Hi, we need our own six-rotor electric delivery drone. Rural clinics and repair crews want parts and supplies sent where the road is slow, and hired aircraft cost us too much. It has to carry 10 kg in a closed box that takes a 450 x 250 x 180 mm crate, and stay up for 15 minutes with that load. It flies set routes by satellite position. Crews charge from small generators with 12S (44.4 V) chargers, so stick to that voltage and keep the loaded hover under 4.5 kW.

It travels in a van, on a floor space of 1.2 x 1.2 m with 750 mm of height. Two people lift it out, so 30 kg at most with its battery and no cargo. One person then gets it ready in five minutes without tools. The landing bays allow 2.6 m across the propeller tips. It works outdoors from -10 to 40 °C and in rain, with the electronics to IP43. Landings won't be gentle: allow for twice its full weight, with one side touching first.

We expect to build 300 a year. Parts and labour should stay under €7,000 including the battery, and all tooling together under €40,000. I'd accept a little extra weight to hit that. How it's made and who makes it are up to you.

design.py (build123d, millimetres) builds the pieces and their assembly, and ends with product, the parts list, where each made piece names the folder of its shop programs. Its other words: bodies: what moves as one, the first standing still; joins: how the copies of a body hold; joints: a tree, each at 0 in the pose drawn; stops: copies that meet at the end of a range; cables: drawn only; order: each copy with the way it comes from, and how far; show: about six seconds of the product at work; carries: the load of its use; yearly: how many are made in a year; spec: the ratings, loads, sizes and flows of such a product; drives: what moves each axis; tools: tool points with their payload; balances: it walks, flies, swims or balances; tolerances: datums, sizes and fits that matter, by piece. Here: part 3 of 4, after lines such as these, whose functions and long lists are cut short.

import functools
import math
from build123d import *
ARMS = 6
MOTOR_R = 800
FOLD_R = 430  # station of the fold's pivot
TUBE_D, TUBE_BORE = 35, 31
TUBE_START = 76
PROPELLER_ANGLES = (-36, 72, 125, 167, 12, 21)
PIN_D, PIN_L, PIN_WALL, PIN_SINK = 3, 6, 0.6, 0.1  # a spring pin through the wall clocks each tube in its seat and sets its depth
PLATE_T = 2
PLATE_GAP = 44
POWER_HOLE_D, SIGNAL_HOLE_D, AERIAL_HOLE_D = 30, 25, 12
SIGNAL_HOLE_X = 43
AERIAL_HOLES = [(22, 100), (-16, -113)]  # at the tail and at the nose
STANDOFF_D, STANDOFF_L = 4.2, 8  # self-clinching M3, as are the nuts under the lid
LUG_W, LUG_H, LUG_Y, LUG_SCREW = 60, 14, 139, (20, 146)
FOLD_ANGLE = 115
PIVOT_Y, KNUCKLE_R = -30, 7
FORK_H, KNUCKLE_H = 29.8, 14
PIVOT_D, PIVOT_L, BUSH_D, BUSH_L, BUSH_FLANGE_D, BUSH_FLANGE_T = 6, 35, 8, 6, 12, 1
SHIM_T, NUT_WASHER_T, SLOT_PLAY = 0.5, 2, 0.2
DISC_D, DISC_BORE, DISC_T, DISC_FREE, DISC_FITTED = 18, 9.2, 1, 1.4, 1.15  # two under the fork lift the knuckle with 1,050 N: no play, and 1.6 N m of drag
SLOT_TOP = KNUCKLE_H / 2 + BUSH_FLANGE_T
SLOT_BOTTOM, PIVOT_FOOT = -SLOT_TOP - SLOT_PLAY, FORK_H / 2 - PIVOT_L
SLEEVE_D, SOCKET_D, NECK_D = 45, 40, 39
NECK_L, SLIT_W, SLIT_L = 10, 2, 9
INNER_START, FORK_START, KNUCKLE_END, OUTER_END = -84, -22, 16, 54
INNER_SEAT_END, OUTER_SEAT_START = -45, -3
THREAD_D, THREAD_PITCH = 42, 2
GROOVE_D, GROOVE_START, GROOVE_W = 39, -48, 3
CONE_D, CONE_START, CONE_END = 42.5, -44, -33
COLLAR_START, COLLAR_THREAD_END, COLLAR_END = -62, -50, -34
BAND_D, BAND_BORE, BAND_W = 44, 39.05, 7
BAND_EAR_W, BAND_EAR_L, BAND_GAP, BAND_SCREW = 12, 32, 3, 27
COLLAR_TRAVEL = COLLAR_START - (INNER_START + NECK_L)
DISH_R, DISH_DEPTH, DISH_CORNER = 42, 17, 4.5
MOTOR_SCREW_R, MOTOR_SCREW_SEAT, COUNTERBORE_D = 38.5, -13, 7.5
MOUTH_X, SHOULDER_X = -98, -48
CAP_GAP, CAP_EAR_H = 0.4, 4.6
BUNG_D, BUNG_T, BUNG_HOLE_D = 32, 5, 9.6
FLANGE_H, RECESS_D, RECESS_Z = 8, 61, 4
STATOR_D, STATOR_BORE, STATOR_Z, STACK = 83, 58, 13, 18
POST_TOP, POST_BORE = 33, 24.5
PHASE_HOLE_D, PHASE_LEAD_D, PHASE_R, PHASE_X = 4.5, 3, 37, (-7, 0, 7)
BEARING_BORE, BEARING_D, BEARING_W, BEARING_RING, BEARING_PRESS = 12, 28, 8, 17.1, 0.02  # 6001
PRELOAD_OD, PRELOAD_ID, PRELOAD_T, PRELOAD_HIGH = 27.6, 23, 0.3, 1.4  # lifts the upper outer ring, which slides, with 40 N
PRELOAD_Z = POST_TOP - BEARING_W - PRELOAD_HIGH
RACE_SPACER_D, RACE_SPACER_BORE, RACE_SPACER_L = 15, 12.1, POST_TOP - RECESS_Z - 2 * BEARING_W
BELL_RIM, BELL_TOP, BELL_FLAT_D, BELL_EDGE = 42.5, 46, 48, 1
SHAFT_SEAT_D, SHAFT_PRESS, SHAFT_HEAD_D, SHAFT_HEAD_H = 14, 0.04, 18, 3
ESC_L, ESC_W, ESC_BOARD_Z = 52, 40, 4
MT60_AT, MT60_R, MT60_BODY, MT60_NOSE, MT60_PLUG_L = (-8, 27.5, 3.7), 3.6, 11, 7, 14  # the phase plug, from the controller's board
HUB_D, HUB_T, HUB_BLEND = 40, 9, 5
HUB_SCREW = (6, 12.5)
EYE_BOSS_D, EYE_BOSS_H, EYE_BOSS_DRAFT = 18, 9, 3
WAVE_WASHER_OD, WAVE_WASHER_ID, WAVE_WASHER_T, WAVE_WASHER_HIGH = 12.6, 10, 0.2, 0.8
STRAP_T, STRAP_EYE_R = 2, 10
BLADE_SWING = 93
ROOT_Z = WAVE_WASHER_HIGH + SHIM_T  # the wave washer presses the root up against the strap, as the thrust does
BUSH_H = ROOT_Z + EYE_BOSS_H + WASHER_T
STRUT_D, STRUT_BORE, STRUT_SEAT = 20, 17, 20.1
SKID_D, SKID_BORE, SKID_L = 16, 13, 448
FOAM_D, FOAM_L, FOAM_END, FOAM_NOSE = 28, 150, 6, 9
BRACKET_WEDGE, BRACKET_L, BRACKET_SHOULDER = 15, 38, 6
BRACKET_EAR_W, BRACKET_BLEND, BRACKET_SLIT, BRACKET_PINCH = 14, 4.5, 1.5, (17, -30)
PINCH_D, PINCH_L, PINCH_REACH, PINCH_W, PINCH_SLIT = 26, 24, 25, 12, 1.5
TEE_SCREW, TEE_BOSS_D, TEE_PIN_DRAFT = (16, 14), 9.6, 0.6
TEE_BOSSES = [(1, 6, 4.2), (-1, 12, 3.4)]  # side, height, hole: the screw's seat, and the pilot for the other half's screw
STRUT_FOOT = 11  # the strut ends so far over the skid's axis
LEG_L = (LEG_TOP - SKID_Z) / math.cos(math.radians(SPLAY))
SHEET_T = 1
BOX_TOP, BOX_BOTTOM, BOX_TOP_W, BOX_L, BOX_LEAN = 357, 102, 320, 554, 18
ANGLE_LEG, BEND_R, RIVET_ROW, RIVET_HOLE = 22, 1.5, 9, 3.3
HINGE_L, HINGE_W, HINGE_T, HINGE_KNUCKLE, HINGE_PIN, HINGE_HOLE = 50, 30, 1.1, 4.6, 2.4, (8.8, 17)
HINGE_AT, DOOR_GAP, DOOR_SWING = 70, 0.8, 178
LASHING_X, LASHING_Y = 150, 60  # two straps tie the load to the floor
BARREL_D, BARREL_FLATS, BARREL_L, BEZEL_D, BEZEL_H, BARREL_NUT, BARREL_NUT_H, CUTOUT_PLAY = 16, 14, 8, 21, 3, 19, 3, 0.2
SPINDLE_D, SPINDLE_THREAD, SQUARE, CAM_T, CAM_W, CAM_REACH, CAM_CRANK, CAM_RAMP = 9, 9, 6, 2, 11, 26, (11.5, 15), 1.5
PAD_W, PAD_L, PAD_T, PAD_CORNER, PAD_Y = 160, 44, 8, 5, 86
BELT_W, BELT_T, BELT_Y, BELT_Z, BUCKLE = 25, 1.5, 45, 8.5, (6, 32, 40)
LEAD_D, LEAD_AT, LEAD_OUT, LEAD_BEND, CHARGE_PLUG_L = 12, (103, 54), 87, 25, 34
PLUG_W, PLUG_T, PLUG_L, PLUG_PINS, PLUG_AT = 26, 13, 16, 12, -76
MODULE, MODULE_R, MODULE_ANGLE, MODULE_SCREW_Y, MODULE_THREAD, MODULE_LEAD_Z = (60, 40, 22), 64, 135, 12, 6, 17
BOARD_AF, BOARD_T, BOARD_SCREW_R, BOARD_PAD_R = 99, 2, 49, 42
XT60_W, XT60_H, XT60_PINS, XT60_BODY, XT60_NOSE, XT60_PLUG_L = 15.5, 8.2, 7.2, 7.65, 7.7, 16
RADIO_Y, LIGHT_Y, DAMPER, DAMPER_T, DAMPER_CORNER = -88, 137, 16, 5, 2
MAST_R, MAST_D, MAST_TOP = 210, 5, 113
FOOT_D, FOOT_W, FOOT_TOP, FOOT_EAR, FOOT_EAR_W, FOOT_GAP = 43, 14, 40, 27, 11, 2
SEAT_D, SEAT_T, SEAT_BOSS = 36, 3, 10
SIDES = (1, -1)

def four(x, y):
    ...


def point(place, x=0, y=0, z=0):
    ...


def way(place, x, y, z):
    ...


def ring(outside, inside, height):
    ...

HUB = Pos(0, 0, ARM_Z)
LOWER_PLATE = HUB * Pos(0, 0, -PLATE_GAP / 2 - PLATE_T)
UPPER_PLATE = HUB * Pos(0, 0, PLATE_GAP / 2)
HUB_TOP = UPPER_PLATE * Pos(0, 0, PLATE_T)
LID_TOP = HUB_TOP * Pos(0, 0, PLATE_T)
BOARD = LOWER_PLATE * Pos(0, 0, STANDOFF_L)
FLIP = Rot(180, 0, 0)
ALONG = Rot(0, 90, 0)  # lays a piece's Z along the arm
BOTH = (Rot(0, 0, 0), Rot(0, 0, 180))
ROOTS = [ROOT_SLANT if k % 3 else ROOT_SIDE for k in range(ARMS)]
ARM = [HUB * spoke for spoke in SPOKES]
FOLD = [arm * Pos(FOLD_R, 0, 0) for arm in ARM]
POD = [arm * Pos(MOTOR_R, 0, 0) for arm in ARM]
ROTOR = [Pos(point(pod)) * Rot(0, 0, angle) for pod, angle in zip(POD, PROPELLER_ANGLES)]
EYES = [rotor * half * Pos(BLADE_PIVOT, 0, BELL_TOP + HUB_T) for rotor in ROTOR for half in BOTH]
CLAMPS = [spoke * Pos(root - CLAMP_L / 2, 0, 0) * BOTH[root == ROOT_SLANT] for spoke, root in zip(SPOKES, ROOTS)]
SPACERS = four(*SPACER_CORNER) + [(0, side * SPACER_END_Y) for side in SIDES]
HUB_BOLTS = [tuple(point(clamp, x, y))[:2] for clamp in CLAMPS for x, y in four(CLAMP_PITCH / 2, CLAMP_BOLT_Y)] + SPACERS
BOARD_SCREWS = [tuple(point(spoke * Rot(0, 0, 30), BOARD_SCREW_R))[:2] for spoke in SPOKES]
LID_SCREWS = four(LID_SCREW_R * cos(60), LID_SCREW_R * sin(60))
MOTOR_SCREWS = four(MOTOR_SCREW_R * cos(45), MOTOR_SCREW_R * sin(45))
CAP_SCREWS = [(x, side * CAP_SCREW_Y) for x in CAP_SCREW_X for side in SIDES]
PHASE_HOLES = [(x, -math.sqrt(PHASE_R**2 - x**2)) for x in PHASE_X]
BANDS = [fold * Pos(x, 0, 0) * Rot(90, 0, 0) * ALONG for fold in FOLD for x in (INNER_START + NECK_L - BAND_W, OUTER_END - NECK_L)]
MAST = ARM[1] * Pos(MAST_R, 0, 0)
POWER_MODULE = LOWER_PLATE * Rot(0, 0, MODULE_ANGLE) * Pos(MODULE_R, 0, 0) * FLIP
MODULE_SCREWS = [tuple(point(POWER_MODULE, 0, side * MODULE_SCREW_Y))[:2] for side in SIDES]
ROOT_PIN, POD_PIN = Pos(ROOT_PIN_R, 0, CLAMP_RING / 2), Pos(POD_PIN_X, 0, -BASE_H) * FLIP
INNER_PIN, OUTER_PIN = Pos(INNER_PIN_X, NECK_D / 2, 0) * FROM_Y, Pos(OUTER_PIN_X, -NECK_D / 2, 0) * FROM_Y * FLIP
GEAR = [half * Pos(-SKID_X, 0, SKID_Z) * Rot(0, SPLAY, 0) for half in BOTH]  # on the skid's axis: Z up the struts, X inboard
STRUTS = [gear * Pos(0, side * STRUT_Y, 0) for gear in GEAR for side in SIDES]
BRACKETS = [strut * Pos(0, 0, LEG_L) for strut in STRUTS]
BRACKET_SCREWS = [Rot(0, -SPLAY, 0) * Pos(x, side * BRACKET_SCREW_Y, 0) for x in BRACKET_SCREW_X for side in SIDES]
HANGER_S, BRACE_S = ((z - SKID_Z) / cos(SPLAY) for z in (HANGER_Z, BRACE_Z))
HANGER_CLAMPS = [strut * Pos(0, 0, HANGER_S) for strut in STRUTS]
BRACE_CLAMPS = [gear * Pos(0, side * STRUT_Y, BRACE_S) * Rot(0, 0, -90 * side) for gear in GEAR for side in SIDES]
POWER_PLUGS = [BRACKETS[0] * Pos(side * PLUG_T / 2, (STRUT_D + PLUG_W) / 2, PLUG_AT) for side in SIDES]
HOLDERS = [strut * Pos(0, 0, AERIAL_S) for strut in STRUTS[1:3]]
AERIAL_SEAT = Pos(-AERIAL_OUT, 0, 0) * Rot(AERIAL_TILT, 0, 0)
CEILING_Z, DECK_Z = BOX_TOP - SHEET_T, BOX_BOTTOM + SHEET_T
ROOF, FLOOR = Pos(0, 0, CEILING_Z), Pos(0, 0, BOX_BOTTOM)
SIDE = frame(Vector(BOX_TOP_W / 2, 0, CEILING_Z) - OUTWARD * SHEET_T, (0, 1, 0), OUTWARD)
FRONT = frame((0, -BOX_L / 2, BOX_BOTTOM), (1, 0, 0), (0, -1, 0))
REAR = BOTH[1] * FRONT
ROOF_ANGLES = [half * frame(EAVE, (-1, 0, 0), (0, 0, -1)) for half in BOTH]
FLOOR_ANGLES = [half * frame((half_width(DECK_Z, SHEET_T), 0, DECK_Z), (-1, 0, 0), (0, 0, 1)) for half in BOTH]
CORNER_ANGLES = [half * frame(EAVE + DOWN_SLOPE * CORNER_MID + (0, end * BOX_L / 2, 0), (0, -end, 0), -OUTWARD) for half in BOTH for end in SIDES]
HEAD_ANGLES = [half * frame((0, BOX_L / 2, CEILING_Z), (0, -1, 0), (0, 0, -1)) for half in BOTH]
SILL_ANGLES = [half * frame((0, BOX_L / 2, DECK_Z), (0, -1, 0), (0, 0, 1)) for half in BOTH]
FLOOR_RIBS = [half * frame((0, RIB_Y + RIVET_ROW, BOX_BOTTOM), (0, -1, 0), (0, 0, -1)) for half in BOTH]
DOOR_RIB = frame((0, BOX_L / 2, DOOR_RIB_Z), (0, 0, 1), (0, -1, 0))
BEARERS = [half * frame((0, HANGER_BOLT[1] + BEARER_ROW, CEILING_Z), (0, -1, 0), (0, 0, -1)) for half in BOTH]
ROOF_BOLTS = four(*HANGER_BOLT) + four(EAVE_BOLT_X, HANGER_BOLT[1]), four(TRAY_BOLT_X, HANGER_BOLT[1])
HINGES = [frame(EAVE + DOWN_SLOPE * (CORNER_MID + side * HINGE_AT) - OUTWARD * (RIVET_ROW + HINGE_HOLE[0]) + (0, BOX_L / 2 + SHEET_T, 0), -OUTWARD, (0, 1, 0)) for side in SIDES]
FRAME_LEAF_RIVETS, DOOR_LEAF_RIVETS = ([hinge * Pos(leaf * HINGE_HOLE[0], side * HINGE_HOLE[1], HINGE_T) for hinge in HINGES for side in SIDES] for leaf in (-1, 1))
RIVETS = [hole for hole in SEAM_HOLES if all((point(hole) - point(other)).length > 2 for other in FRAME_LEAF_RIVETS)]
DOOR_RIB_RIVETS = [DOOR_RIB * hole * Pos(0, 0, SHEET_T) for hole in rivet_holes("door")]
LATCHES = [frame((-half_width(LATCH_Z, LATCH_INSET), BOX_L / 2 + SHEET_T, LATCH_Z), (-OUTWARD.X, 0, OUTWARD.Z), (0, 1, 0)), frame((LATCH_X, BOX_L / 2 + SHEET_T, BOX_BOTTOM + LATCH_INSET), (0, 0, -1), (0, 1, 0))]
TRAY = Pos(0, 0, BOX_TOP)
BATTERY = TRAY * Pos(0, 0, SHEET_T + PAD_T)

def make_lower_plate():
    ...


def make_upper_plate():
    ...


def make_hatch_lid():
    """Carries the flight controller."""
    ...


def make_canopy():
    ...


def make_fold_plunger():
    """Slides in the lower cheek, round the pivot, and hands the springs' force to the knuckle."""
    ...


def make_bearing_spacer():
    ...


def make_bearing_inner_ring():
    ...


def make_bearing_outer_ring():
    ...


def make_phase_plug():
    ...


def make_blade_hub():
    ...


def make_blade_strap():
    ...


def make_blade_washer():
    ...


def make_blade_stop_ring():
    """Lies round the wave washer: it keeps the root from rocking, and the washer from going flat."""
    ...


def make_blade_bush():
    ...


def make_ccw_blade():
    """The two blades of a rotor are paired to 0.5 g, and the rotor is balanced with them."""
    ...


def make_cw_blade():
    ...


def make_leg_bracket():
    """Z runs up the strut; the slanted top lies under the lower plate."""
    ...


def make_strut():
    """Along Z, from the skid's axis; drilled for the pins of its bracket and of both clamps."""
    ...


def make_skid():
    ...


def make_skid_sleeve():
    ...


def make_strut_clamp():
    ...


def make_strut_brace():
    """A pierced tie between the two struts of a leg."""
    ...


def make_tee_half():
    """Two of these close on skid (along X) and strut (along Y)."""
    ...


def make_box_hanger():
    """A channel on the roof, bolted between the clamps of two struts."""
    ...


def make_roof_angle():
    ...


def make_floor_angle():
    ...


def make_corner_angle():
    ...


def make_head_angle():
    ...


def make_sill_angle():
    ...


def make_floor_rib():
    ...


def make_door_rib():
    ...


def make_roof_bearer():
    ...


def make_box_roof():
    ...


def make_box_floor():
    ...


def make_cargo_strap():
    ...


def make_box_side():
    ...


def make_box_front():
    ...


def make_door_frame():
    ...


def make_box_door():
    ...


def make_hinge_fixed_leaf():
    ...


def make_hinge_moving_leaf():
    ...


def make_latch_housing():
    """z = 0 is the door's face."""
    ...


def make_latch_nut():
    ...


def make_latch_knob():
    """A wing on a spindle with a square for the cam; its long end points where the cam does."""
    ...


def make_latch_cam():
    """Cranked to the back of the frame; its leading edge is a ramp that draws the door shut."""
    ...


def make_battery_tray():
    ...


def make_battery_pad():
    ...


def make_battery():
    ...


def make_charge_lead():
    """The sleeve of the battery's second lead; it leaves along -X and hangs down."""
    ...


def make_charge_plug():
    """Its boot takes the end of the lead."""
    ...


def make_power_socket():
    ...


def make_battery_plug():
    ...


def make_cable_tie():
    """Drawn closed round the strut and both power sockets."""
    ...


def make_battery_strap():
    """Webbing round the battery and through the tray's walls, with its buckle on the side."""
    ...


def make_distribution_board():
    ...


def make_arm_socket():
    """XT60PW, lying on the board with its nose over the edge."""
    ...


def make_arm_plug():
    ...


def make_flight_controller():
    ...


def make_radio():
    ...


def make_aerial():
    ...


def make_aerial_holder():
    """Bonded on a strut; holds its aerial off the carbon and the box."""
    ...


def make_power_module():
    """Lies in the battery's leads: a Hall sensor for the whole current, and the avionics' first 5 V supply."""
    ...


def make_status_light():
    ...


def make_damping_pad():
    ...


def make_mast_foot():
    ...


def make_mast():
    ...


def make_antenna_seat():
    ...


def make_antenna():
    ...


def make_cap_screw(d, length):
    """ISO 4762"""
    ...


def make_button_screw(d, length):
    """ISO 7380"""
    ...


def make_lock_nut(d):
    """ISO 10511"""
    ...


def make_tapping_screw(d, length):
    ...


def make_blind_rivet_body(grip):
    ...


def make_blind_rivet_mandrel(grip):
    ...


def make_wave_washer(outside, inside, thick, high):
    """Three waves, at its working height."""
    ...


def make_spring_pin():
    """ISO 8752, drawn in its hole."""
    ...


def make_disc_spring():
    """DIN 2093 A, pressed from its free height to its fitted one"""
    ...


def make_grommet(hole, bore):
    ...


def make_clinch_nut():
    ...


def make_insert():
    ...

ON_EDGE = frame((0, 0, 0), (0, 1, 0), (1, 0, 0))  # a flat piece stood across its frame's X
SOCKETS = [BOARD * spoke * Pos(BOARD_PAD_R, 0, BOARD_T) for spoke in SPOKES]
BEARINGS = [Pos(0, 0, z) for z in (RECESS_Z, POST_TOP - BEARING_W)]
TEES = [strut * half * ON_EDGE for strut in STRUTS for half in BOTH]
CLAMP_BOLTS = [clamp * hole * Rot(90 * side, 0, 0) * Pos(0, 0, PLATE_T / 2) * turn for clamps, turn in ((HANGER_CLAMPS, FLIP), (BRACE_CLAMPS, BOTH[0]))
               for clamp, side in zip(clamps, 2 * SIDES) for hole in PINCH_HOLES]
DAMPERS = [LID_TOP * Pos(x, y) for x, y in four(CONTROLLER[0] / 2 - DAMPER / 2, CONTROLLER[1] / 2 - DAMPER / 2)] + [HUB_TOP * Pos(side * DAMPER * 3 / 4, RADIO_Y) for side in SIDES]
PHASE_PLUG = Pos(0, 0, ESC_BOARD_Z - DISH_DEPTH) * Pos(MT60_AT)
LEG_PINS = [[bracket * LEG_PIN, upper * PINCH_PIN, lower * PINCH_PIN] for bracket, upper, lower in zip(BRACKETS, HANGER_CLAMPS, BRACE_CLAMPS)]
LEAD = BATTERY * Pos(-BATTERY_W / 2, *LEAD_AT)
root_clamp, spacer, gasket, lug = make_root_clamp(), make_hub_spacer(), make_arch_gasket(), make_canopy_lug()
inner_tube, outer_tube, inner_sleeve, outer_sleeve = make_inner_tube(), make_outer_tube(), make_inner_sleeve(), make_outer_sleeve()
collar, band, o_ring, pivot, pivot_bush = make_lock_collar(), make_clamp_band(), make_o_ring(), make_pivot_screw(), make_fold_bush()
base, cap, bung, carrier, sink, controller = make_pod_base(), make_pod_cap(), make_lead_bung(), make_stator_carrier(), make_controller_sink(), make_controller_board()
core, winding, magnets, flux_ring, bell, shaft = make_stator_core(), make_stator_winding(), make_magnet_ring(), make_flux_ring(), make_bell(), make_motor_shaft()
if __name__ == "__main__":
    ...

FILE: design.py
    inner_ring, outer_ring, thrust_washer, lead_sleeve = make_bearing_inner_ring(), make_bearing_outer_ring(), ring(15, 5.3, NUT_WASHER_T), ring(PHASE_HOLE_D, PHASE_LEAD_D, FLANGE_H)
    blade_hub, strap, bush, ccw_blade, cw_blade = make_blade_hub(), make_blade_strap(), make_blade_bush(), make_ccw_blade(), make_cw_blade()
    washer, wave = make_blade_washer(), make_wave_washer(WAVE_WASHER_OD, WAVE_WASHER_ID, WAVE_WASHER_T, WAVE_WASHER_HIGH)
    preload, race_spacer, phase_plug, pin = make_wave_washer(PRELOAD_OD, PRELOAD_ID, PRELOAD_T, PRELOAD_HIGH), make_bearing_spacer(), make_phase_plug(), make_spring_pin()
    stop_ring, blade_shim, plunger, disc, nut_washer = make_blade_stop_ring(), ring(16, 10, SHIM_T), make_fold_plunger(), make_disc_spring(), ring(15, 5.3, NUT_WASHER_T)
    bracket, strut, skid, foam, pinch = make_leg_bracket(), make_strut(), make_skid(), make_skid_sleeve(), make_strut_clamp()
    brace, tee, tee_screw, hanger = make_strut_brace(), make_tee_half(), make_tapping_screw(3.9, 16), make_box_hanger()
    side_panel, roof_angle, floor_angle, corner_angle = make_box_side(), make_roof_angle(), make_floor_angle(), make_corner_angle()
    head_angle, sill_angle, rib, bearer = make_head_angle(), make_sill_angle(), make_floor_rib(), make_roof_bearer()
    fixed_leaf, moving_leaf, knob, cam, housing, housing_nut = make_hinge_fixed_leaf(), make_hinge_moving_leaf(), make_latch_knob(), make_latch_cam(), make_latch_housing(), make_latch_nut()
    grips = (2 * SHEET_T, 2 * SHEET_T + HINGE_T, SHEET_T + HINGE_T)
    (rivet, frame_rivet, door_rivet), (mandrel, frame_mandrel, door_mandrel) = map(make_blind_rivet_body, grips), map(make_blind_rivet_mandrel, grips)
    pad, belt, damper, socket, plug = make_battery_pad(), make_battery_strap(), make_damping_pad(), make_arm_socket(), make_arm_plug()
    power_socket, battery_plug, lashing, aerial, holder = make_power_socket(), make_battery_plug(), make_cargo_strap(), make_aerial(), make_aerial_holder()
    standoff, insert, signal_grommet, aerial_grommet = ring(STANDOFF_D, 3, STANDOFF_L), make_insert(), make_grommet(SIGNAL_HOLE_D, 19), make_grommet(AERIAL_HOLE_D, 8)
    m3x12, m4x12, m4x20, m4x55 = make_cap_screw(3, 12), make_cap_screw(4, 12), make_cap_screw(4, 20), make_cap_screw(4, 55)
    m3x6, m4x10, m5x12, m5x20 = make_button_screw(3, 6), make_button_screw(4, 10), make_button_screw(5, 12), make_button_screw(5, 20)
    m3x16, m4x14, clinch_nut, m4_nut, m5_nut = make_cap_screw(3, 16), make_cap_screw(4, 14), make_clinch_nut(), make_lock_nut(4), make_lock_nut(5)
    assembly = Compound(children=[
        LOWER_PLATE * make_lower_plate(),  # Lower plate-1
        UPPER_PLATE * make_upper_plate(),  # Upper plate-1
        *[HUB * clamp * ON_EDGE * root_clamp for clamp in CLAMPS],  # Root clamp
        *[HUB * Pos(x, y, -PLATE_GAP / 2) * spacer for x, y in SPACERS],  # Hub spacer
        *[HUB_TOP * Pos(x, y) * m4x55 for x, y in HUB_BOLTS],  # Hub bolt
        *[LOWER_PLATE * Pos(x, y) * FLIP * m4_nut for x, y in HUB_BOLTS],  # Hub nut
        HUB * make_canopy(),  # Canopy-1
        *[LOWER_PLATE * half * Pos(0, 0, PLATE_T) * lug for half in BOTH],  # Canopy lug
        *[LOWER_PLATE * half * Pos(side * LUG_SCREW[0], LUG_SCREW[1], PLATE_T) * FLIP * insert for half in BOTH for side in SIDES],  # Canopy insert
        *[LOWER_PLATE * Pos(x, y) * FLIP * m4x10 for x, y in four(*LUG_SCREW)],  # Canopy screw
        *[arm * Pos(root, 0, 0) * ALONG * gasket for arm, root in zip(ARM, ROOTS)],  # Arch gasket
        *[arm * inner_tube for arm in ARM],  # Inner tube
        *[place * pin for arm, fold, pod in zip(ARM, FOLD, POD) for place in (arm * ROOT_PIN, fold * INNER_PIN, fold * OUTER_PIN, pod * POD_PIN)],  # Arm pin
        *[fold * inner_sleeve for fold in FOLD],  # Inner sleeve
        *[fold * Pos(GROOVE_START + GROOVE_W / 2, 0, 0) * ALONG * o_ring for fold in FOLD],  # Collar O-ring
        *[fold * collar for fold in FOLD],  # Lock collar
        *[fold * outer_sleeve for fold in FOLD],  # Outer sleeve
        *[fold * Pos(0, PIVOT_Y, 0) * turn * Pos(0, 0, KNUCKLE_H / 2) * pivot_bush for fold in FOLD for turn in (FLIP, BOTH[0])],  # Fold bush
        *[fold * Pos(0, PIVOT_Y, PIVOT_FOOT + 2 * DISC_FITTED) * plunger for fold in FOLD],  # Fold plunger
        *[fold * Pos(0, PIVOT_Y, PIVOT_FOOT + DISC_FITTED) * turn * disc for fold in FOLD for turn in (BOTH[0], FLIP)],  # Fold disc spring
        *[fold * Pos(0, PIVOT_Y, PIVOT_FOOT) * pivot for fold in FOLD],  # Fold pivot
        *[fold * Pos(0, PIVOT_Y, PIVOT_FOOT) * FLIP * nut_washer for fold in FOLD],  # Fold washer
        *[fold * Pos(0, PIVOT_Y, PIVOT_FOOT - NUT_WASHER_T) * FLIP * m5_nut for fold in FOLD],  # Fold nut
        *[place * band for place in BANDS],  # Clamp band
        *[place * Pos(BAND_EAR_W / 2, -BAND_SCREW, BAND_W / 2) * ALONG * m3x12 for place in BANDS],  # Band screw, thread lock
        *[fold * outer_tube for fold in FOLD],  # Outer tube
        *[pod * Pos(SHOULDER_X - BUNG_T, 0, 0) * ALONG * bung for pod in POD],  # Lead bung
        *[pod * base for pod in POD],  # Pod base
        *[pod * cap for pod in POD],  # Pod cap
        *[pod * Pos(x, y, CAP_GAP + CAP_EAR_H) * m4x12 for pod in POD for x, y in CAP_SCREWS],  # Cap screw, thread lock
        *[pod * Pos(0, 0, -DISH_DEPTH) * sink for pod in POD],  # Speed controller heat plate
        *[pod * Pos(0, 0, ESC_BOARD_Z - DISH_DEPTH) * controller for pod in POD],  # Speed controller board
        *[pod * PHASE_PLUG * phase_plug for pod in POD],  # Phase plug
        *[pod * carrier for pod in POD],  # Stator carrier
        *[pod * Pos(x, y) * lead_sleeve for pod in POD for x, y in PHASE_HOLES],  # Lead bushing
        *[pod * Pos(x, y, MOTOR_SCREW_SEAT) * FLIP * m4x20 for pod in POD for x, y in MOTOR_SCREWS],  # Motor screw, thread lock
        *[pod * Pos(0, 0, STATOR_Z) * core for pod in POD],  # Stator core
        *[pod * Pos(0, 0, STATOR_Z) * winding for pod in POD],  # Stator winding
        *[pod * place * outer_ring for pod in POD for place in BEARINGS],  # Bearing outer ring
        *[rotor * place * inner_ring for rotor in ROTOR for place in BEARINGS],  # Bearing inner ring
        *[pod * Pos(0, 0, PRELOAD_Z) * preload for pod in POD],  # Bearing wave washer
        *[rotor * Pos(0, 0, RECESS_Z + BEARING_W) * race_spacer for rotor in ROTOR],  # Bearing spacer
        *[rotor * shaft for rotor in ROTOR],  # Motor shaft
        *[rotor * Pos(0, 0, RECESS_Z - NUT_WASHER_T) * thrust_washer for rotor in ROTOR],  # Thrust washer
        *[rotor * Pos(0, 0, RECESS_Z - NUT_WASHER_T) * FLIP * m5x12 for rotor in ROTOR],  # Shaft screw, thread lock
        *[rotor * bell for rotor in ROTOR],  # Motor bell
        *[rotor * flux_ring for rotor in ROTOR],  # Flux ring
        *[rotor * Pos(0, 0, STATOR_Z) * magnets for rotor in ROTOR],  # Magnet ring
        *[rotor * Pos(0, 0, BELL_TOP) * blade_hub for rotor in ROTOR],  # Blade hub
        *[rotor * Pos(x, y, BELL_TOP + HUB_T) * m3x16 for rotor in ROTOR for x, y in four(*HUB_SCREW)],  # Blade hub screw, thread lock
        *[eye * bush for eye in EYES],  # Blade bush
        *[eye * wave for eye in EYES],  # Blade wave washer
        *[eye * stop_ring for eye in EYES],  # Blade stop ring
        *[eye * Pos(0, 0, WAVE_WASHER_HIGH) * blade_shim for eye in EYES],  # Blade shim
        *[eye * Pos(0, 0, ROOT_Z + EYE_BOSS_H / 2) * ccw_blade for k in range(0, ARMS, 2) for eye in EYES[2 * k:2 * k + 2]],  # Propeller blade CCW
        *[eye * Pos(0, 0, ROOT_Z + EYE_BOSS_H / 2) * cw_blade for k in range(1, ARMS, 2) for eye in EYES[2 * k:2 * k + 2]],  # Propeller blade CW
        *[eye * Pos(0, 0, ROOT_Z + EYE_BOSS_H) * washer for eye in EYES],  # Blade washer
        *[rotor * Pos(0, 0, BELL_TOP + HUB_T + BUSH_H) * strap for rotor in ROTOR],  # Blade strap
        *[eye * Pos(0, 0, BUSH_H + STRAP_T) * m5x20 for eye in EYES],  # Blade bolt, thread lock
        *[place * bracket for place in BRACKETS],  # Leg bracket
        *[place * screw * Pos(0, 0, PLATE_T) * m4x10 for place in BRACKETS for screw in BRACKET_SCREWS],  # Bracket screw, thread lock
        *[place * Pos(BRACKET_PINCH[0], BRACKET_EAR_W / 2, BRACKET_PINCH[1]) * Rot(-90, 0, 0) * m4x14 for place in BRACKETS],  # Pinch screw, thread lock
        *[place * strut for place in STRUTS],  # Strut
        *[place * pin for places in LEG_PINS for place in places],  # Strut pin
        *[place * pinch for place in HANGER_CLAMPS + BRACE_CLAMPS],  # Strut clamp
        *[place * Pos(0, 0, (PINCH_W + PLATE_T) / 2) * m4x20 for place in CLAMP_BOLTS],  # Clamp bolt
        *[place * Pos(0, 0, -(PINCH_W + PLATE_T) / 2) * FLIP * m4_nut for place in CLAMP_BOLTS],  # Clamp nut

        *[gear * Pos(-PINCH_W / 2 - PLATE_T, 0, BRACE_S) * ON_EDGE * brace for gear in GEAR],  # Strut brace
        *[place * tee for place in TEES],  # Tee half
        *[place * Pos(*TEE_SCREW, TEE_BOSSES[0][1]) * tee_screw for place in TEES],  # Tee screw
        *[gear * Pos(0, SKID_L / 2, 0) * Rot(90, 0, 0) * skid for gear in GEAR],  # Skid
        *[gear * half * Pos(0, SKID_L / 2 + FOAM_END - FOAM_L, 0) * Rot(-90, 0, 0) * foam for gear in GEAR for half in BOTH],  # Skid sleeve
        *[half * TRAY * hanger for half in BOTH],  # Box hanger
        ROOF * make_box_roof(),  # Box roof-1
        FLOOR * make_box_floor(),  # Box floor-1
        *[half * SIDE * side_panel for half in BOTH],  # Box side
        FRONT * make_box_front(),  # Box front-1
        REAR * make_door_frame(),  # Door frame-1
        *[place * roof_angle for place in ROOF_ANGLES],  # Roof angle
        *[place * floor_angle for place in FLOOR_ANGLES],  # Floor angle
        *[place * corner_angle for place in CORNER_ANGLES],  # Corner angle
        *[place * head_angle for place in HEAD_ANGLES],  # Head angle
        *[place * sill_angle for place in SILL_ANGLES],  # Sill angle
        *[place * rib for place in FLOOR_RIBS],  # Floor rib
        *[place * bearer for place in BEARERS],  # Roof bearer
        *[place * rivet for place in RIVETS],  # Box rivet
        *[place * mandrel for place in RIVETS],  # Box rivet mandrel
        *[TRAY * Pos(x, y, under) * m5x12 for bolts, under in zip(ROOF_BOLTS, (PLATE_T, SHEET_T)) for x, y in bolts],  # Roof bolt
        *[ROOF * Pos(x, y, -SHEET_T) * FLIP * m5_nut for bolts in ROOF_BOLTS for x, y in bolts],  # Roof nut
        *[FLOOR * Pos(0, side * LASHING_Y) * lashing for side in SIDES],  # Cargo strap
        REAR * make_box_door(),  # Box door-1
        DOOR_RIB * make_door_rib(),  # Door rib-1
        *[place * fixed_leaf for place in HINGES],  # Hinge fixed leaf
        *[place * moving_leaf for place in HINGES],  # Hinge moving leaf
        *[place * frame_rivet for place in FRAME_LEAF_RIVETS],  # Frame leaf rivet
        *[place * frame_mandrel for place in FRAME_LEAF_RIVETS],  # Frame leaf rivet mandrel
        *[place * door_rivet for place in DOOR_LEAF_RIVETS],  # Door leaf rivet
        *[place * door_mandrel for place in DOOR_LEAF_RIVETS],  # Door leaf rivet mandrel
        *[place * housing for place in LATCHES],  # Latch housing
        *[place * Pos(0, 0, -SHEET_T) * housing_nut for place in LATCHES],  # Latch nut
        *[place * knob for place in LATCHES],  # Latch knob
        *[place * cam for place in LATCHES],  # Latch cam
        *[place * Pos(0, 0, -BARREL_L - CAM_T) * FLIP * m4x10 for place in LATCHES],  # Latch screw, thread lock
        TRAY * make_battery_tray(),  # Battery tray-1
        *[TRAY * Pos(0, side * PAD_Y, SHEET_T) * pad for side in SIDES],  # Battery pad
        BATTERY * make_battery(),  # Battery-1
        *[TRAY * Pos(0, side * BELT_Y, 0) * belt for side in SIDES],  # Battery strap
        LEAD * make_charge_lead(),  # Charge lead-1
        LEAD * Pos(-LEAD_OUT - LEAD_BEND, 0, -LEAD_BEND - LEAD_D / 2 - CHARGE_PLUG_L) * make_charge_plug(),  # Charge plug-1
        *[place * power_socket for place in POWER_PLUGS],  # Power socket
        *[place * battery_plug for place in POWER_PLUGS],  # Battery plug
        BRACKETS[0] * Pos(0, 0, PLUG_AT + PLUG_L - 4) * make_cable_tie(),  # Cable tie-1
        POWER_MODULE * make_power_module(),  # Power module-1
        *[LOWER_PLATE * Pos(x, y, PLATE_T) * m3x6 for x, y in MODULE_SCREWS],  # Module screw, thread lock
        *[LOWER_PLATE * Pos(x, y) * standoff for x, y in BOARD_SCREWS],  # Board standoff
        BOARD * make_distribution_board(),  # Distribution board-1
        *[BOARD * Pos(x, y, BOARD_T) * m3x6 for x, y in BOARD_SCREWS],  # Board screw, thread lock
        *[place * socket for place in SOCKETS],  # Arm socket
        *[place * plug for place in SOCKETS],  # Arm plug
        LOWER_PLATE * make_grommet(POWER_HOLE_D, 24),  # Power grommet-1
        *[UPPER_PLATE * Pos(x, y) * FLIP * clinch_nut for x, y in LID_SCREWS],  # Lid nut
        HUB_TOP * make_hatch_lid(),  # Hatch lid-1
        *[LID_TOP * Pos(x, y) * m3x6 for x, y in LID_SCREWS],  # Lid screw, thread lock
        *[HUB_TOP * Pos(side * SIGNAL_HOLE_X, 0) * signal_grommet for side in SIDES],  # Signal grommet
        *[plate * Pos(x, y) * aerial_grommet for plate in (LOWER_PLATE, UPPER_PLATE) for x, y in AERIAL_HOLES],  # Aerial grommet
        *[place * damper for place in DAMPERS],  # Damping pad
        LID_TOP * Pos(0, 0, DAMPER_T) * make_flight_controller(),  # Flight controller-1
        HUB_TOP * Pos(0, RADIO_Y, DAMPER_T) * make_radio(),  # Radio-1
        *[place * holder for place in HOLDERS],  # Aerial holder
        *[place * AERIAL_SEAT * aerial for place in HOLDERS],  # Radio aerial
        LOWER_PLATE * Pos(0, LIGHT_Y, 0) * FLIP * make_status_light(),  # Status light-1
        MAST * make_mast_foot(),  # Mast foot-1
        MAST * Pos(0, -FOOT_EAR_W / 2, -FOOT_EAR) * Rot(90, 0, 0) * m3x16,  # Mast screw-1
        MAST * Pos(0, FOOT_EAR_W / 2, -FOOT_EAR) * Rot(-90, 0, 0) * make_lock_nut(3),  # Mast nut-1
        MAST * Pos(0, 0, FOOT_D / 2) * make_mast(),  # Mast-1
        MAST * Pos(0, 0, MAST_TOP) * make_antenna_seat(),  # Antenna seat-1
        MAST * Pos(0, 0, MAST_TOP + SEAT_T) * make_antenna(),  # Satellite antenna-1
    ])


# ================================================================ product
AL, AL_SHEET, AL_PROFILE, AL_HARD = "aluminium 6061-T6", "aluminium 5052-H32", "aluminium 6063-T6", "aluminium 7075-T6"
BLACK, NYLON, RUBBER, FLAKE = "black anodised", "black plastic", "black rubber", "black zinc flake"
NUMBERS = range(1, ARMS + 1)
UP, DOWN = [0, 0, 1], [0, 0, -1]
MOTOR = "frameless brushless outer-rotor motor 83 x 18, 36 slots, 40 poles, 100 KV, 44.4 V 60 A"
ESC = "sensorless FOC speed controller 80 A, 12S to 14S, potted"
PACK = "lithium polymer battery 12S 44.4 V 32 Ah with protection board and thermistor"
LATCH = "quarter-turn wing latch for a 16.2 x 14.2 cut-out, 90 degree stops, sprung detent 0.3 N m"
HINGE = "stainless butt hinge 50 x 30 x 1.1, plain holes"
WAVE = "wave spring washer for bearing 624, 12.6 x 10 x 0.2, 15 N"
RIVET = "black blind rivet 3.2 x 6 ISO 15977, dome head, for 1.5 to 3.5 mm"


def made(name, material, finish, **more):
    return {name: {"folder": name.lower().replace(" ", "_"), "material": material, "finish": finish, **more}}


def bought(name, what, material=None, finish=None, grams=None, **more):
    facts = {"bought": what, "material": material, "finish": finish, "grams": grams, **more}
    return {name: {key: value for key, value in facts.items() if value is not None}}


def carbon(name, d, bore, length, drilled=False):
    size = f"tube {d} x {bore}" if bore else f"rod {d}"
    return bought(name, f"carbon fibre {size}, cut to {length:.0f}" + ", jig-drilled" * drilled, "carbon fibre", "#1b1b1d plastic", round(1.55e-3 * math.pi / 4 * (d * d - bore * bore) * length))


def thread(male, d, pitch, start, end):
    return [{"male": male, "d": d, "pitch": pitch, "from": list(start), "to": list(end)}]


def of(name, number, each=1):
    """The copies of a piece that belong to that arm, leg or latch."""
    return [f"{name}-{(number - 1) * each + k + 1}" for k in range(each)]


def every(name, count):
    return of(name, 1, count)


def blades(n):
    return of("Propeller blade " + ("CCW" if n % 2 else "CW"), (n + 1) // 2, 2)


def put(copies, side=None, travel=40, **more):
    step = {"put": [copies] if isinstance(copies, str) else copies, **more}
    return step | ({"from": [round(v, 6) for v in side], "travel": travel} if side is not None else {})


def group(name, *steps):
    return {"group": name, "steps": list(steps)}


def radial(n, out=1):
    return way(ARM[n - 1], out, 0, 0)


pieces = (
    made("Lower plate", AL, BLACK) | made("Upper plate", AL, BLACK) | made("Hatch lid", AL, BLACK) | made("Root clamp", AL, BLACK) | made("Hub spacer", AL, BLACK)
    | made("Canopy", "ASA", "#e0141e plastic") | made("Canopy lug", "ASA", NYLON) | made("Arch gasket", "foam", RUBBER)
    | made("Inner sleeve", AL, BLACK, threads=thread(True, THREAD_D, THREAD_PITCH, (INNER_START + NECK_L, 0, 0), (GROOVE_START, 0, 0)))
    | made("Lock collar", AL, BLACK, threads=thread(False, THREAD_D, THREAD_PITCH, (COLLAR_START, 0, 0), (COLLAR_THREAD_END, 0, 0)))
    | made("Outer sleeve", AL, BLACK) | made("Clamp band", AL, BLACK) | made("Pod base", AL, BLACK) | made("Pod cap", AL_PROFILE, BLACK) | made("Lead bung", "rubber EPDM", RUBBER)
    | made("Stator carrier", AL, BLACK) | made("Motor bell", AL, BLACK) | made("Flux ring", "mild steel S235", "black paint") | made("Motor shaft", "stainless steel 303", "stainless steel")
    | made("Blade hub", AL_HARD, BLACK) | made("Blade strap", AL_HARD, "#55565a anodised") | made("Blade bush", "stainless steel 303", "stainless steel")
    | made("Blade washer", "acetal (POM)", NYLON) | made("Blade stop ring", "acetal (POM)", NYLON)
    | made("Propeller blade CCW", "PA6-GF30", "#56565e plastic") | made("Propeller blade CW", "PA6-GF30", "#56565e plastic")
    | made("Leg bracket", AL, BLACK) | made("Strut clamp", AL_PROFILE, BLACK) | made("Strut brace", AL, BLACK) | made("Tee half", "PA6-GF30", NYLON) | made("Skid sleeve", "foam", "#2c2c2e rubber")
    | {name: facts for sheet in ("Box hanger", "Box roof", "Box floor", "Box front", "Roof angle", "Floor angle", "Corner angle", "Head angle", "Sill angle", "Floor rib", "Roof bearer", "Battery tray")
       for name, facts in made(sheet, AL_SHEET, BLACK).items()}
    | made("Box side", AL_HARD, BLACK) | made("Door frame", AL_HARD, BLACK) | made("Box door", AL_HARD, BLACK) | made("Door rib", AL_SHEET, BLACK) | made("Battery pad", "foam", RUBBER) | made("Damping pad", "foam", "#3a3a3c rubber")
    | made("Mast foot", "PA12", NYLON) | made("Antenna seat", "PA12", NYLON) | made("Distribution board", "FR4", "green") | made("Aerial holder", "PA12", NYLON)
    | made("Bearing spacer", "stainless steel 303", "stainless steel") | made("Fold plunger", "stainless steel 303", "stainless steel")
    | carbon("Inner tube", TUBE_D, TUBE_BORE, FOLD_R + INNER_SEAT_END - TUBE_START, True) | carbon("Outer tube", TUBE_D, TUBE_BORE, MOTOR_R + SHOULDER_X - FOLD_R - OUTER_SEAT_START, True)
    | carbon("Strut", STRUT_D, STRUT_BORE, LEG_L - BRACKET_SHOULDER - STRUT_FOOT, True) | carbon("Skid", SKID_D, SKID_BORE, SKID_L) | carbon("Mast", MAST_D, 0, MAST_TOP - FOOT_D / 2)
    | bought("Stator core", MOTOR, "laminated silicon steel", "steel", 210) | bought("Stator winding", MOTOR, "copper", "copper", 110)
    | bought("Magnet ring", MOTOR, "neodymium", "nickel", 72)
    | bought("Bearing outer ring", "BEARING 6001") | bought("Bearing inner ring", "BEARING 6001")  # stainless, sealed on both sides, C3
    | bought("Speed controller heat plate", ESC, "aluminium", "aluminium", 20) | bought("Speed controller board", ESC, "FR4", "#1f5a33 plastic", 35)
    | bought("Battery", PACK, "aluminium case", "#b9babd paint", 8550) | bought("Charge lead", PACK, "silicone", RUBBER, 30, flexible=True) | bought("Charge plug", PACK, "PA6", "#e8b020 plastic", 20)
    | bought("Battery plug", "two-pole anti-spark plug, 7 mm contacts, 150 A, 200 A for a minute", "PA6", "#e8b020 plastic", 18) | bought("Power socket", "two-pole shrouded socket, 7 mm contacts, 150 A, 200 A for a minute", "PA6", "#e8b020 plastic", 18)
    | bought("Power module", "potted power module 12S to 14S, Hall sensor 200 A, 400 A for a minute, regulator 5 V 3 A", "aluminium case", "#2a2b2e paint", 90,
             threads=[hole for side in SIDES for hole in thread(False, 3, 0.5, (0, side * MODULE_SCREW_Y, 0), (0, side * MODULE_SCREW_Y, MODULE_THREAD))])
    | bought("Phase plug", "MT60 three-pole plug, 30 A, 60 A peak", "PA6", "#e8b020 plastic", 4) | bought("Radio aerial", "dipole aerial 2.4 GHz, 8 x 100, with coaxial lead", "TPE", RUBBER, 8)
    | bought("Arm socket", "XT60PW-F board socket 60 A", "PA6", "#e8b020 plastic", 4) | bought("Arm plug", "XT60-M plug 60 A", "PA6", "#e8b020 plastic", 4)
    | bought("Flight controller", "flight controller with IMU and barometer, two supply inputs, current-limited ports, lacquered, 5 V 2.5 W", "aluminium case", "#3c3f45 paint", 70) | bought("Radio", "radio receiver with telemetry 2.4 GHz, two aerial sockets, lacquered, 5 V 1 W", "ABS", NYLON, 20)
    | bought("Status light", "status light 5 V 0.5 W", "PC", "white plastic", 8) | bought("Satellite antenna", "GNSS receiver with compass, 5 V 0.5 W", "ASA", "white plastic", 40)
    | bought("Battery strap", "webbing strap 25 with cam buckle", "fabric", "black fabric", 25, flexible=True) | bought("Cable tie", "cable tie 3.6 x 200, nylon, 180 N", "pa66", NYLON, 1, flexible=True)
    | bought("Cargo strap", "webbing strap 25 x 1200 with cam buckle", "fabric", "black fabric", 30, flexible=True)
    | bought("Latch housing", LATCH, "PA6-GF30", NYLON, 4, threads=thread(True, BARREL_D, 1, (0, 0, 0), (0, 0, -BARREL_L)))
    | bought("Latch knob", LATCH, "PA6-GF30", NYLON, 10, threads=thread(False, 4, 0.7, (0, 0, -BARREL_L - CAM_T), (0, 0, SPINDLE_THREAD - BARREL_L)))
    | bought("Latch nut", "panel nut M16 x 1, 19 across flats", "stainless steel 304", "stainless steel", 3, threads=thread(False, BARREL_D, 1, (0, 0, 0), (0, 0, -BARREL_NUT_H)))
    | bought("Latch cam", "cranked cam 26 with ramp, for a 6 mm square", "stainless steel 304", "stainless steel", 5)
    | bought("Hinge fixed leaf", HINGE, "stainless steel 304", "stainless steel", 10) | bought("Hinge moving leaf", HINGE, "stainless steel 304", "stainless steel", 7)
    | {name: facts for kind in ("Box rivet", "Frame leaf rivet", "Door leaf rivet")
       for name, facts in (bought(kind, RIVET, "aluminium AlMg3.5", "#3a3a3c anodised", 0.16, set=True) | bought(f"{kind} mandrel", RIVET, "mild steel", "zinc steel", 0.18, set=True)).items()}
    | bought("Power grommet", "rubber grommet for a 30 mm hole, 30 x 24, 2 mm panel, EPDM", "rubber EPDM", RUBBER, 4, flexible=True)
    | bought("Signal grommet", "rubber grommet for a 25 mm hole, 25 x 19, 2 mm panel, EPDM", "rubber EPDM", RUBBER, 3, flexible=True)
    | bought("Aerial grommet", "rubber grommet for a 12 mm hole, 12 x 8, 2 mm panel, EPDM", "rubber EPDM", RUBBER, 1, flexible=True)
    | bought("Lead bushing", "silicone sleeve 4.5 x 3, cut to 8", "silicone", RUBBER, 0.1, flexible=True)
    | bought("Blade wave washer", WAVE, "spring steel", "zinc steel", 0.072, flexible=True)
    | bought("Bearing wave washer", "wave spring washer for bearing 6001, 27.6 x 23 x 0.3, 40 N", "spring steel", "zinc steel", 0.431, flexible=True)
    | {name: facts for kind in ("Arm pin", "Strut pin") for name, facts in bought(kind, "slotted spring pin ISO 8752 3 x 6, stainless", "stainless spring steel 301", "stainless steel", 0.2, flexible=True).items()}
    | bought("Fold pivot", "shoulder screw 6 x 35, M5, ISO 7379, 12.9", "alloy steel 12.9", FLAKE, 11.5, threads=thread(True, 5, 0.8, (0, 0, -2.4), (0, 0, -9.5)))
    | bought("Fold bush", "flanged sintered bush 6 x 8 x 6, flange 12 x 1, oiled", "sintered bronze", "bronze", 1.3)
    | bought("Fold disc spring", f"disc spring DIN 2093 A, 18 x 9.2 x 1, free height {DISC_FREE}, stainless, 1250 N", "stainless spring steel 301", "stainless steel", 1.5)
    | bought("Fold washer", "thick washer DIN 7349 M5, 15 x 2", "mild steel", FLAKE, 2.4)
    | bought("Blade shim", "shim ring 10 x 16 x 0.5, stainless, DIN 988", "stainless steel 304", "stainless steel", 0.5)
    | bought("Thrust washer", "thick washer DIN 7349 M5, 15 x 2", "mild steel", FLAKE, 2.4)
    | {name: facts for kind, what, finish in (
        ("Hub bolt", "ISO4762 M4x55", FLAKE), ("Hub nut", "ISO10511 M4", None), ("Canopy insert", "INSERT M4x8", None), ("Canopy screw", "ISO7380 M4x10", FLAKE), ("Collar O-ring", "ORING 39x2", None),
        ("Fold nut", "ISO10511 M5", FLAKE), ("Band screw, thread lock", "ISO4762 M3x12", FLAKE), ("Cap screw, thread lock", "ISO4762 M4x12", "stainless steel"),
        ("Motor screw, thread lock", "ISO4762 M4x20", "stainless steel"), ("Shaft screw, thread lock", "ISO7380 M5x12", FLAKE), ("Blade hub screw, thread lock", "ISO4762 M3x16", "stainless steel"),
        ("Blade bolt, thread lock", "ISO7380 M5x20", "stainless steel"), ("Bracket screw, thread lock", "ISO7380 M4x10", FLAKE),
        ("Pinch screw, thread lock", "ISO4762 M4x14", "stainless steel"), ("Clamp bolt", "ISO4762 M4x20", FLAKE), ("Clamp nut", "ISO10511 M4", FLAKE),
        ("Tee screw", "TAPPING 3.9x16", FLAKE), ("Roof bolt", "ISO7380 M5x12", FLAKE), ("Roof nut", "ISO10511 M5", None),
        ("Latch screw, thread lock", "ISO7380 M4x10", FLAKE), ("Module screw, thread lock", "ISO7380 M3x6", "stainless steel"), ("Board standoff", "STANDOFF M3x8", None), ("Board screw, thread lock", "ISO7380 M3x6", "stainless steel"),
        ("Lid nut", "CLINCH M3", None), ("Lid screw, thread lock", "ISO7380 M3x6", "stainless steel"), ("Mast screw", "ISO4762 M3x16", FLAKE), ("Mast nut", "ISO10511 M3", FLAKE)) for name, facts in bought(kind, what, finish=finish).items()}
)

# Tightening, N m: hub, motor and bracket screws 2.5; blade bolts and shaft screws 4; blade hub screws 1; pod caps and leg brackets' ears 1.2; strut clamps 0.8 over their nuts' running torque; bands 0.4.
# Each motor's lower outer ring is pressed in with retaining compound, which holds it when the post is hot.
fit = lambda d, z, size: {"at": [d / 2, 0, z], "size": size}
flank = lambda z: {"at": [KNUCKLE_R - 1, PIVOT_Y, z], "place": 0.03}
split_face = {"at": [CONE_END, 0, (TUBE_BORE + SLEEVE_D) / 4], "place": 0.03}
tolerances = {
    "Motor shaft": {"features": [fit(BEARING_BORE, POST_TOP - BEARING_W / 2, "js6"), fit(SHAFT_SEAT_D + SHAFT_PRESS, BELL_TOP - 4, "js6")]},
    "Motor bell": {"features": [fit(SHAFT_SEAT_D, BELL_TOP - 4, "JS6")]},
    "Stator carrier": {"features": [fit(BEARING_D - BEARING_PRESS, RECESS_Z + BEARING_W / 2, "JS6"), fit(BEARING_D, POST_TOP - BEARING_W / 2, "H6")]},
    "Bearing spacer": {"features": [{"at": [RACE_SPACER_D / 2 - 0.7, 0, z], "place": 0.03} for z in (0, RACE_SPACER_L)]},
    "Inner sleeve": {"features": [flank(SLOT_TOP), flank(SLOT_BOTTOM), split_face]},
    "Outer sleeve": {"features": [{"at": [0, PIVOT_Y, 0], "d": BUSH_D, "size": "H7"}, *[flank(side * KNUCKLE_H / 2) for side in SIDES], split_face]},
}

bodies, joins, joints, stops, drives, cables, order = {"frame": []}, [], [], [], [], [], []

# ---------------------------------------------------------------- arms, folds and rotors
PARK = {f"rotor {n}": (360 / ARMS * (n - 1) + 90 - PROPELLER_ANGLES[n - 1] + 180) % 360 - 180 for n in NUMBERS}  # blades square to their arm
BLADE_WASHERS = ("Blade wave washer", "Blade stop ring", "Blade shim")
COLLAR_OPEN = -360 * COLLAR_TRAVEL / THREAD_PITCH
for n in NUMBERS:
    one = lambda name: f"{name}-{n}"
    fold, pod, bands, blade_pair = FOLD[n - 1], POD[n - 1], of("Clamp band", n, 2), blades(n)
    inner_rings, outer_rings, bushes = of("Bearing inner ring", n, 2), of("Bearing outer ring", n, 2), of("Fold bush", n, 2)
    root_pin, inner_pin, outer_pin, pod_pin = of("Arm pin", n, 4)
    bodies[f"arm {n}"] = [*map(one, ("Outer sleeve", "Outer tube", "Lead bung", "Pod base", "Pod cap", "Speed controller heat plate", "Speed controller board", "Stator carrier", "Stator core", "Stator winding")),
                          one("Phase plug"), one("Bearing wave washer"), outer_pin, pod_pin, *bushes, bands[1], of("Band screw, thread lock", n, 2)[1], *of("Cap screw, thread lock", n, 4), *of("Motor screw, thread lock", n, 4), *of("Lead bushing", n, 3), *outer_rings]
    bodies[f"collar {n}"] = [one("Lock collar")]
    bodies[f"rotor {n}"] = [*map(one, ("Motor shaft", "Bearing spacer", "Thrust washer", "Shaft screw, thread lock", "Motor bell", "Flux ring", "Magnet ring", "Blade hub", "Blade strap")), *inner_rings, *of("Blade hub screw, thread lock", n, 4),
                            *[copy for name in ("Blade bush", *BLADE_WASHERS, "Blade washer", "Blade bolt, thread lock") for copy in of(name, n, 2)]]
    joins += [[one("Inner tube"), one("Inner sleeve"), "glue"], [one("Outer tube"), one("Outer sleeve"), "glue"], [bands[0], one("Inner sleeve"), "clamp"], [bands[1], one("Outer sleeve"), "clamp"],
              *[[seat, one("Outer sleeve"), "press"] for seat in bushes], [one("Outer tube"), one("Pod base"), "clamp"], [one("Outer tube"), one("Pod cap"), "clamp"], [one("Lead bung"), one("Outer tube"), "press"],
              [one("Arch gasket"), one("Inner tube"), "glue"], [one("Speed controller heat plate"), one("Pod base"), "glue"], [one("Stator core"), one("Stator carrier"), "glue"],
              [one("Motor shaft"), one("Motor bell"), "press"], [one("Flux ring"), one("Motor bell"), "glue"], [one("Magnet ring"), one("Flux ring"), "glue"],
              *[[sleeve, one("Stator carrier"), "glue"] for sleeve in of("Lead bushing", n, 3)], [one("Arm socket"), "Distribution board-1", "solder"], [one("Arm plug"), one("Arm socket"), "press"], [one("Board standoff"), "Lower plate-1", "press"],
              [one("Inner tube"), one("Root clamp"), "clamp"], [outer_rings[0], one("Stator carrier"), "press"], *[[seat, one("Motor shaft"), "press"] for seat in inner_rings],
              *[[pin, one(seat), "press"] for pin, seat in zip(of("Arm pin", n, 4), ("Root clamp", "Inner sleeve", "Outer sleeve", "Pod base"))], [one("Phase plug"), one("Speed controller board"), "press"]]
    # The collar locks the open arm; the folded arm is held by the drag of its disc springs. Transport straps and blade holders are loose accessories, and are left off.
    beside = f"rotor {(n - 2) % ARMS + 1}"
    joints += [{"name": f"collar {n}", "type": "screw", "on": "frame", "moves": f"collar {n}", "at": point(fold), "axis": radial(n), "pitch": THREAD_PITCH, "range": [COLLAR_OPEN, 0], "holds_by": [one("Collar O-ring"), one("Lock collar")]},
               {"name": f"fold {n}", "type": "hinge", "on": "frame", "moves": f"arm {n}", "at": point(fold, 0, PIVOT_Y), "axis": DOWN, "range": [0, FOLD_ANGLE], "holds_by": [one("Lock collar"), one("Outer sleeve")],
                "after": {f"collar {n}": COLLAR_OPEN, f"rotor {n}": PARK[f"rotor {n}"], beside: PARK[beside], f"blade {n}a": 90, f"blade {n}b": -90}},
               {"name": f"rotor {n}", "type": "hinge", "on": f"arm {n}", "moves": f"rotor {n}", "at": point(pod, 0, 0, STATOR_Z + STACK / 2), "axis": UP}]
    stops += [{"joint": f"fold {n}", "at": angle, "between": [one("Outer sleeve"), one("Inner sleeve")]} for angle in (0, FOLD_ANGLE)]
    stops += [{"joint": f"collar {n}", "at": 0, "between": [one("Lock collar"), one("Outer sleeve")]}, {"joint": f"collar {n}", "at": COLLAR_OPEN, "between": [one("Lock collar"), bands[0]]}]
    drives += [{"joint": f"rotor {n}", "by": [one("Stator core"), one("Magnet ring")], "rated": 2.5, "peak": 5.5, "speed": 4000 * 6}]
    for letter, blade, eye, pressed in zip("ab", blade_pair, EYES[2 * n - 2:2 * n], of("Blade shim", n, 2)):
        name = f"blade {n}{letter}"
        bodies[name] = [blade]
        joints += [{"name": name, "type": "hinge", "on": f"rotor {n}", "moves": name, "at": point(eye, 0, 0, BUSH_H / 2), "axis": UP, "range": [-BLADE_SWING, BLADE_SWING], "holds_by": [pressed, blade]}]
        stops += [{"joint": name, "at": side * BLADE_SWING, "between": [blade, one("Blade hub")]} for side in SIDES]

    out, back, across = radial(n), radial(n, -1), way(fold, 0, 1, 0)
    screw_side = way(BANDS[2 * n - 1], 1, 0, 0)
    order += [
        group(f"rotor {n}", put(one("Motor bell")), put(one("Motor shaft"), UP, 50), put(one("Flux ring"), DOWN), put(one("Magnet ring"), DOWN),
              put([outer_rings[1], inner_rings[1]], DOWN), put(one("Bearing spacer"), DOWN, 30)),
        group(f"motor {n}", put(one("Stator carrier")), put(of("Lead bushing", n, 3), DOWN, 12), put([outer_rings[0], inner_rings[0]], DOWN, 20), put(one("Bearing wave washer"), UP, 20), put([one("Stator core"), one("Stator winding")], UP),
              put(f"@rotor {n}", UP), put(one("Thrust washer"), DOWN, 15), put(one("Shaft screw, thread lock"), DOWN, 25)),
        group(f"pod {n}", put(one("Pod base")), put(pod_pin, DOWN, 10), put([one("Speed controller heat plate"), one("Speed controller board")], UP, 25),
              put(one("Phase plug"), path=[radial(n, MT60_NOSE + 1), [0, 0, 25]]), put(f"@motor {n}", UP, 15), put(of("Motor screw, thread lock", n, 4), DOWN, 30)),
        group(f"knuckle {n}", put(one("Outer sleeve")), put(bushes[0], DOWN, 30), put(bushes[1], UP, 30)),
        group(f"arm {n}", put(one("Inner sleeve")), put(one("Collar O-ring"), back, 45), put(f"@knuckle {n}", out, 55),
              put(one("Fold plunger"), DOWN, 20), put(one("Fold pivot"), UP, 50), *[put(disc, DOWN, 20) for disc in of("Fold disc spring", n, 2)], put(one("Fold washer"), DOWN, 20), put(one("Fold nut"), DOWN, 20),
              put(one("Lock collar"), back, 55), put(one("Inner tube"), back, 45), put(one("Outer tube"), out, 60), put(inner_pin, across, 10), put(outer_pin, -across, 10),
              put(bands[0], back, FOLD_R - TUBE_START), put(bands[1], out, MOTOR_R - FOLD_R),
              put(of("Band screw, thread lock", n, 2), screw_side, 20), put(one("Lead bung"), out, 10), put(f"@pod {n}", path=[[0, 0, -PIN_L], radial(n, 55)]), put(one("Pod cap"), UP, 30), put(of("Cap screw, thread lock", n, 4), UP, 25),
              *([put("Mast foot-1", back, 150), put("Mast screw-1", -across, 25), put("Mast nut-1", across, 15)] if n == 2 else []), put(one("Arch gasket"), back, 110)),
    ]

# ---------------------------------------------------------------- box, door and latches
UNLATCHED = {"latch 1": -90, "latch 2": -90}  # a quarter turn: the wing lies along the edge
LATCH_PARTS = ("Latch knob", "Latch cam", "Latch screw, thread lock")
on_door = lambda spot: any((spot - point(rivet)).length < 1 for rivet in DOOR_RIB_RIVETS)
bodies["door"] = ["Box door-1", *every("Hinge moving leaf", 2), *every("Door leaf rivet", 4), *every("Door leaf rivet mandrel", 4), *every("Latch housing", 2), *every("Latch nut", 2),
                  "Door rib-1", *[f"Box rivet{part}-{k}" for k, place in enumerate(RIVETS, 1) if on_door(point(place)) for part in ("", " mandrel")]]
joints += [{"name": "door", "type": "hinge", "on": "frame", "moves": "door", "at": point(HINGES[0], 0, 0, HINGE_KNUCKLE / 2), "axis": way(HINGES[0], 0, -1, 0), "range": [0, DOOR_SWING],
            "after": UNLATCHED, "holds_by": "hand"}]
stops += [{"joint": "door", "at": 0, "between": ["Box door-1", "Sill angle-1"]}]
# Setting a blind rivet swages its body round the mandrel's head.
joins += [[f"{kind} mandrel-{k}", f"{kind}-{k}", "crimp"] for kind, places in (("Box rivet", RIVETS), ("Frame leaf rivet", FRAME_LEAF_RIVETS), ("Door leaf rivet", DOOR_LEAF_RIVETS)) for k in range(1, len(places) + 1)]
for n, latch in enumerate(LATCHES, 1):
    bodies[f"latch {n}"] = [f"{name}-{n}" for name in LATCH_PARTS]
    joints += [{"name": f"latch {n}", "type": "hinge", "on": "door", "moves": f"latch {n}", "at": point(latch), "axis": [0, 1, 0], "range": [UNLATCHED[f"latch {n}"], 0], "holds_by": [f"Latch housing-{n}", f"Latch knob-{n}"]}]
    stops += [{"joint": f"latch {n}", "at": angle, "between": [f"Latch cam-{n}", f"Latch housing-{n}"]} for angle in (UNLATCHED[f"latch {n}"], 0)]

AFT, FORE = [0, 1, 0], [0, -1, 0]
SLOPES = [way(half * SIDE, 0, 0, 1) for half in BOTH]


def set_rivets(name, numbers, side):
    return put([f"{name}{part}-{k}" for k in numbers for part in ("", " mandrel")], side, 15)


def rivets_facing(side, among=lambda spot: True):
    return set_rivets("Box rivet", [k for k, place in enumerate(RIVETS, 1) if way(place, 0, 0, 1).dot(Vector(side)) > 0.99 and among(point(place))], side)


on_roof, at_end = (lambda spot: spot.Z > CEILING_Z), (lambda spot: abs(spot.Y) > BOX_L / 2 - ANGLE_LEG)
order += [
    *[group(f"side {k}", put(f"Box side-{k}"), put(of("Corner angle", k, 2), -side), put([f"Roof angle-{k}", f"Floor angle-{k}"], -side), rivets_facing(side)) for k, side in enumerate(SLOPES, 1)],
    group("floor", put("Box floor-1"), put(every("Sill angle", 2), UP), rivets_facing(DOWN, at_end), put(every("Floor rib", 2), DOWN), rivets_facing(UP, lambda spot: not on_roof(spot))),
    group("door", put("Box door-1"), put("Door rib-1", FORE), rivets_facing(AFT, on_door)),
    group("box", put("Box roof-1"), put(every("Head angle", 2), DOWN), put(every("Roof bearer", 2), DOWN), put(every("Box hanger", 2), UP), put("Battery tray-1", UP), put("@side 1", [1, 0, 0]), put("@side 2", [-1, 0, 0]),
          put(every("Roof bolt", 12), UP, 20), put(every("Roof nut", 12), DOWN, 20), rivets_facing(UP, on_roof), put("@floor", DOWN), rivets_facing(DOWN, lambda spot: not at_end(spot)),
          put("Door frame-1", AFT), rivets_facing(AFT, lambda spot: not on_door(spot)), put("@door", AFT), *[put([f"Hinge fixed leaf-{n}", f"Hinge moving leaf-{n}"], AFT, 10) for n in (1, 2)],
          *[set_rivets(f"{leaf} leaf rivet", range(1, 5), AFT) for leaf in ("Frame", "Door")], *[put([f"Latch housing-{n}", f"Latch knob-{n}"], AFT, 15) for n in (1, 2)],
          *[put(every(name, 2), FORE, 15) for name in ("Latch nut", *LATCH_PARTS[1:])], put(every("Cargo strap", 2), in_place="threaded"), put("Box front-1", FORE), rivets_facing(FORE), put(every("Battery pad", 2), UP, 45)),
]

# ---------------------------------------------------------------- hub, legs and the whole
order += [
    put("Lower plate-1"), put(every("Board standoff", ARMS), DOWN, 15), put(["Power grommet-1", *of("Aerial grommet", 1, 2)], UP, 10), put("Status light-1", DOWN, 15),
    put("Power module-1", DOWN, 20), put(every("Module screw, thread lock", 2), UP, 15),
    put(every("Leg bracket", 4), DOWN, 20), put(every("Bracket screw, thread lock", 16), UP, 20),
    put(every("Root clamp", ARMS), UP, 30), put(every("Hub spacer", len(SPACERS)), UP, 30), *[put(f"@arm {n}", radial(n), 100) for n in NUMBERS], put(every("Arm pin", 4 * ARMS)[::4], UP, 10),
    group("upper plate", put("Upper plate-1"), put(every("Lid nut", 4), DOWN, 10), put(of("Aerial grommet", 2, 2), UP, 10)), put("@upper plate", UP, 30),
    put(every("Hub bolt", len(HUB_BOLTS)), UP, 60), put(every("Hub nut", len(HUB_BOLTS)), DOWN, 12),
    group("board", put("Distribution board-1"), put(every("Arm socket", ARMS), UP, 15)), put("@board", UP, 50), put(every("Board screw, thread lock", ARMS), UP, 50),
    *[put(f"Arm plug-{n}", path=[radial(n, XT60_NOSE + 1), [0, 0, 12], radial(n, -25), [0, 0, 40]]) for n in NUMBERS],
    group("lid", put("Hatch lid-1"), put(every("Signal grommet", 2), UP, 10), put(of("Damping pad", 1, 4), UP, 10), put("Flight controller-1", UP, 20)), put("@lid", UP, 20),
    put(every("Lid screw, thread lock", 4), UP, 15), put(of("Damping pad", 3, 2), UP, 10), put("Radio-1", UP, 20),
]
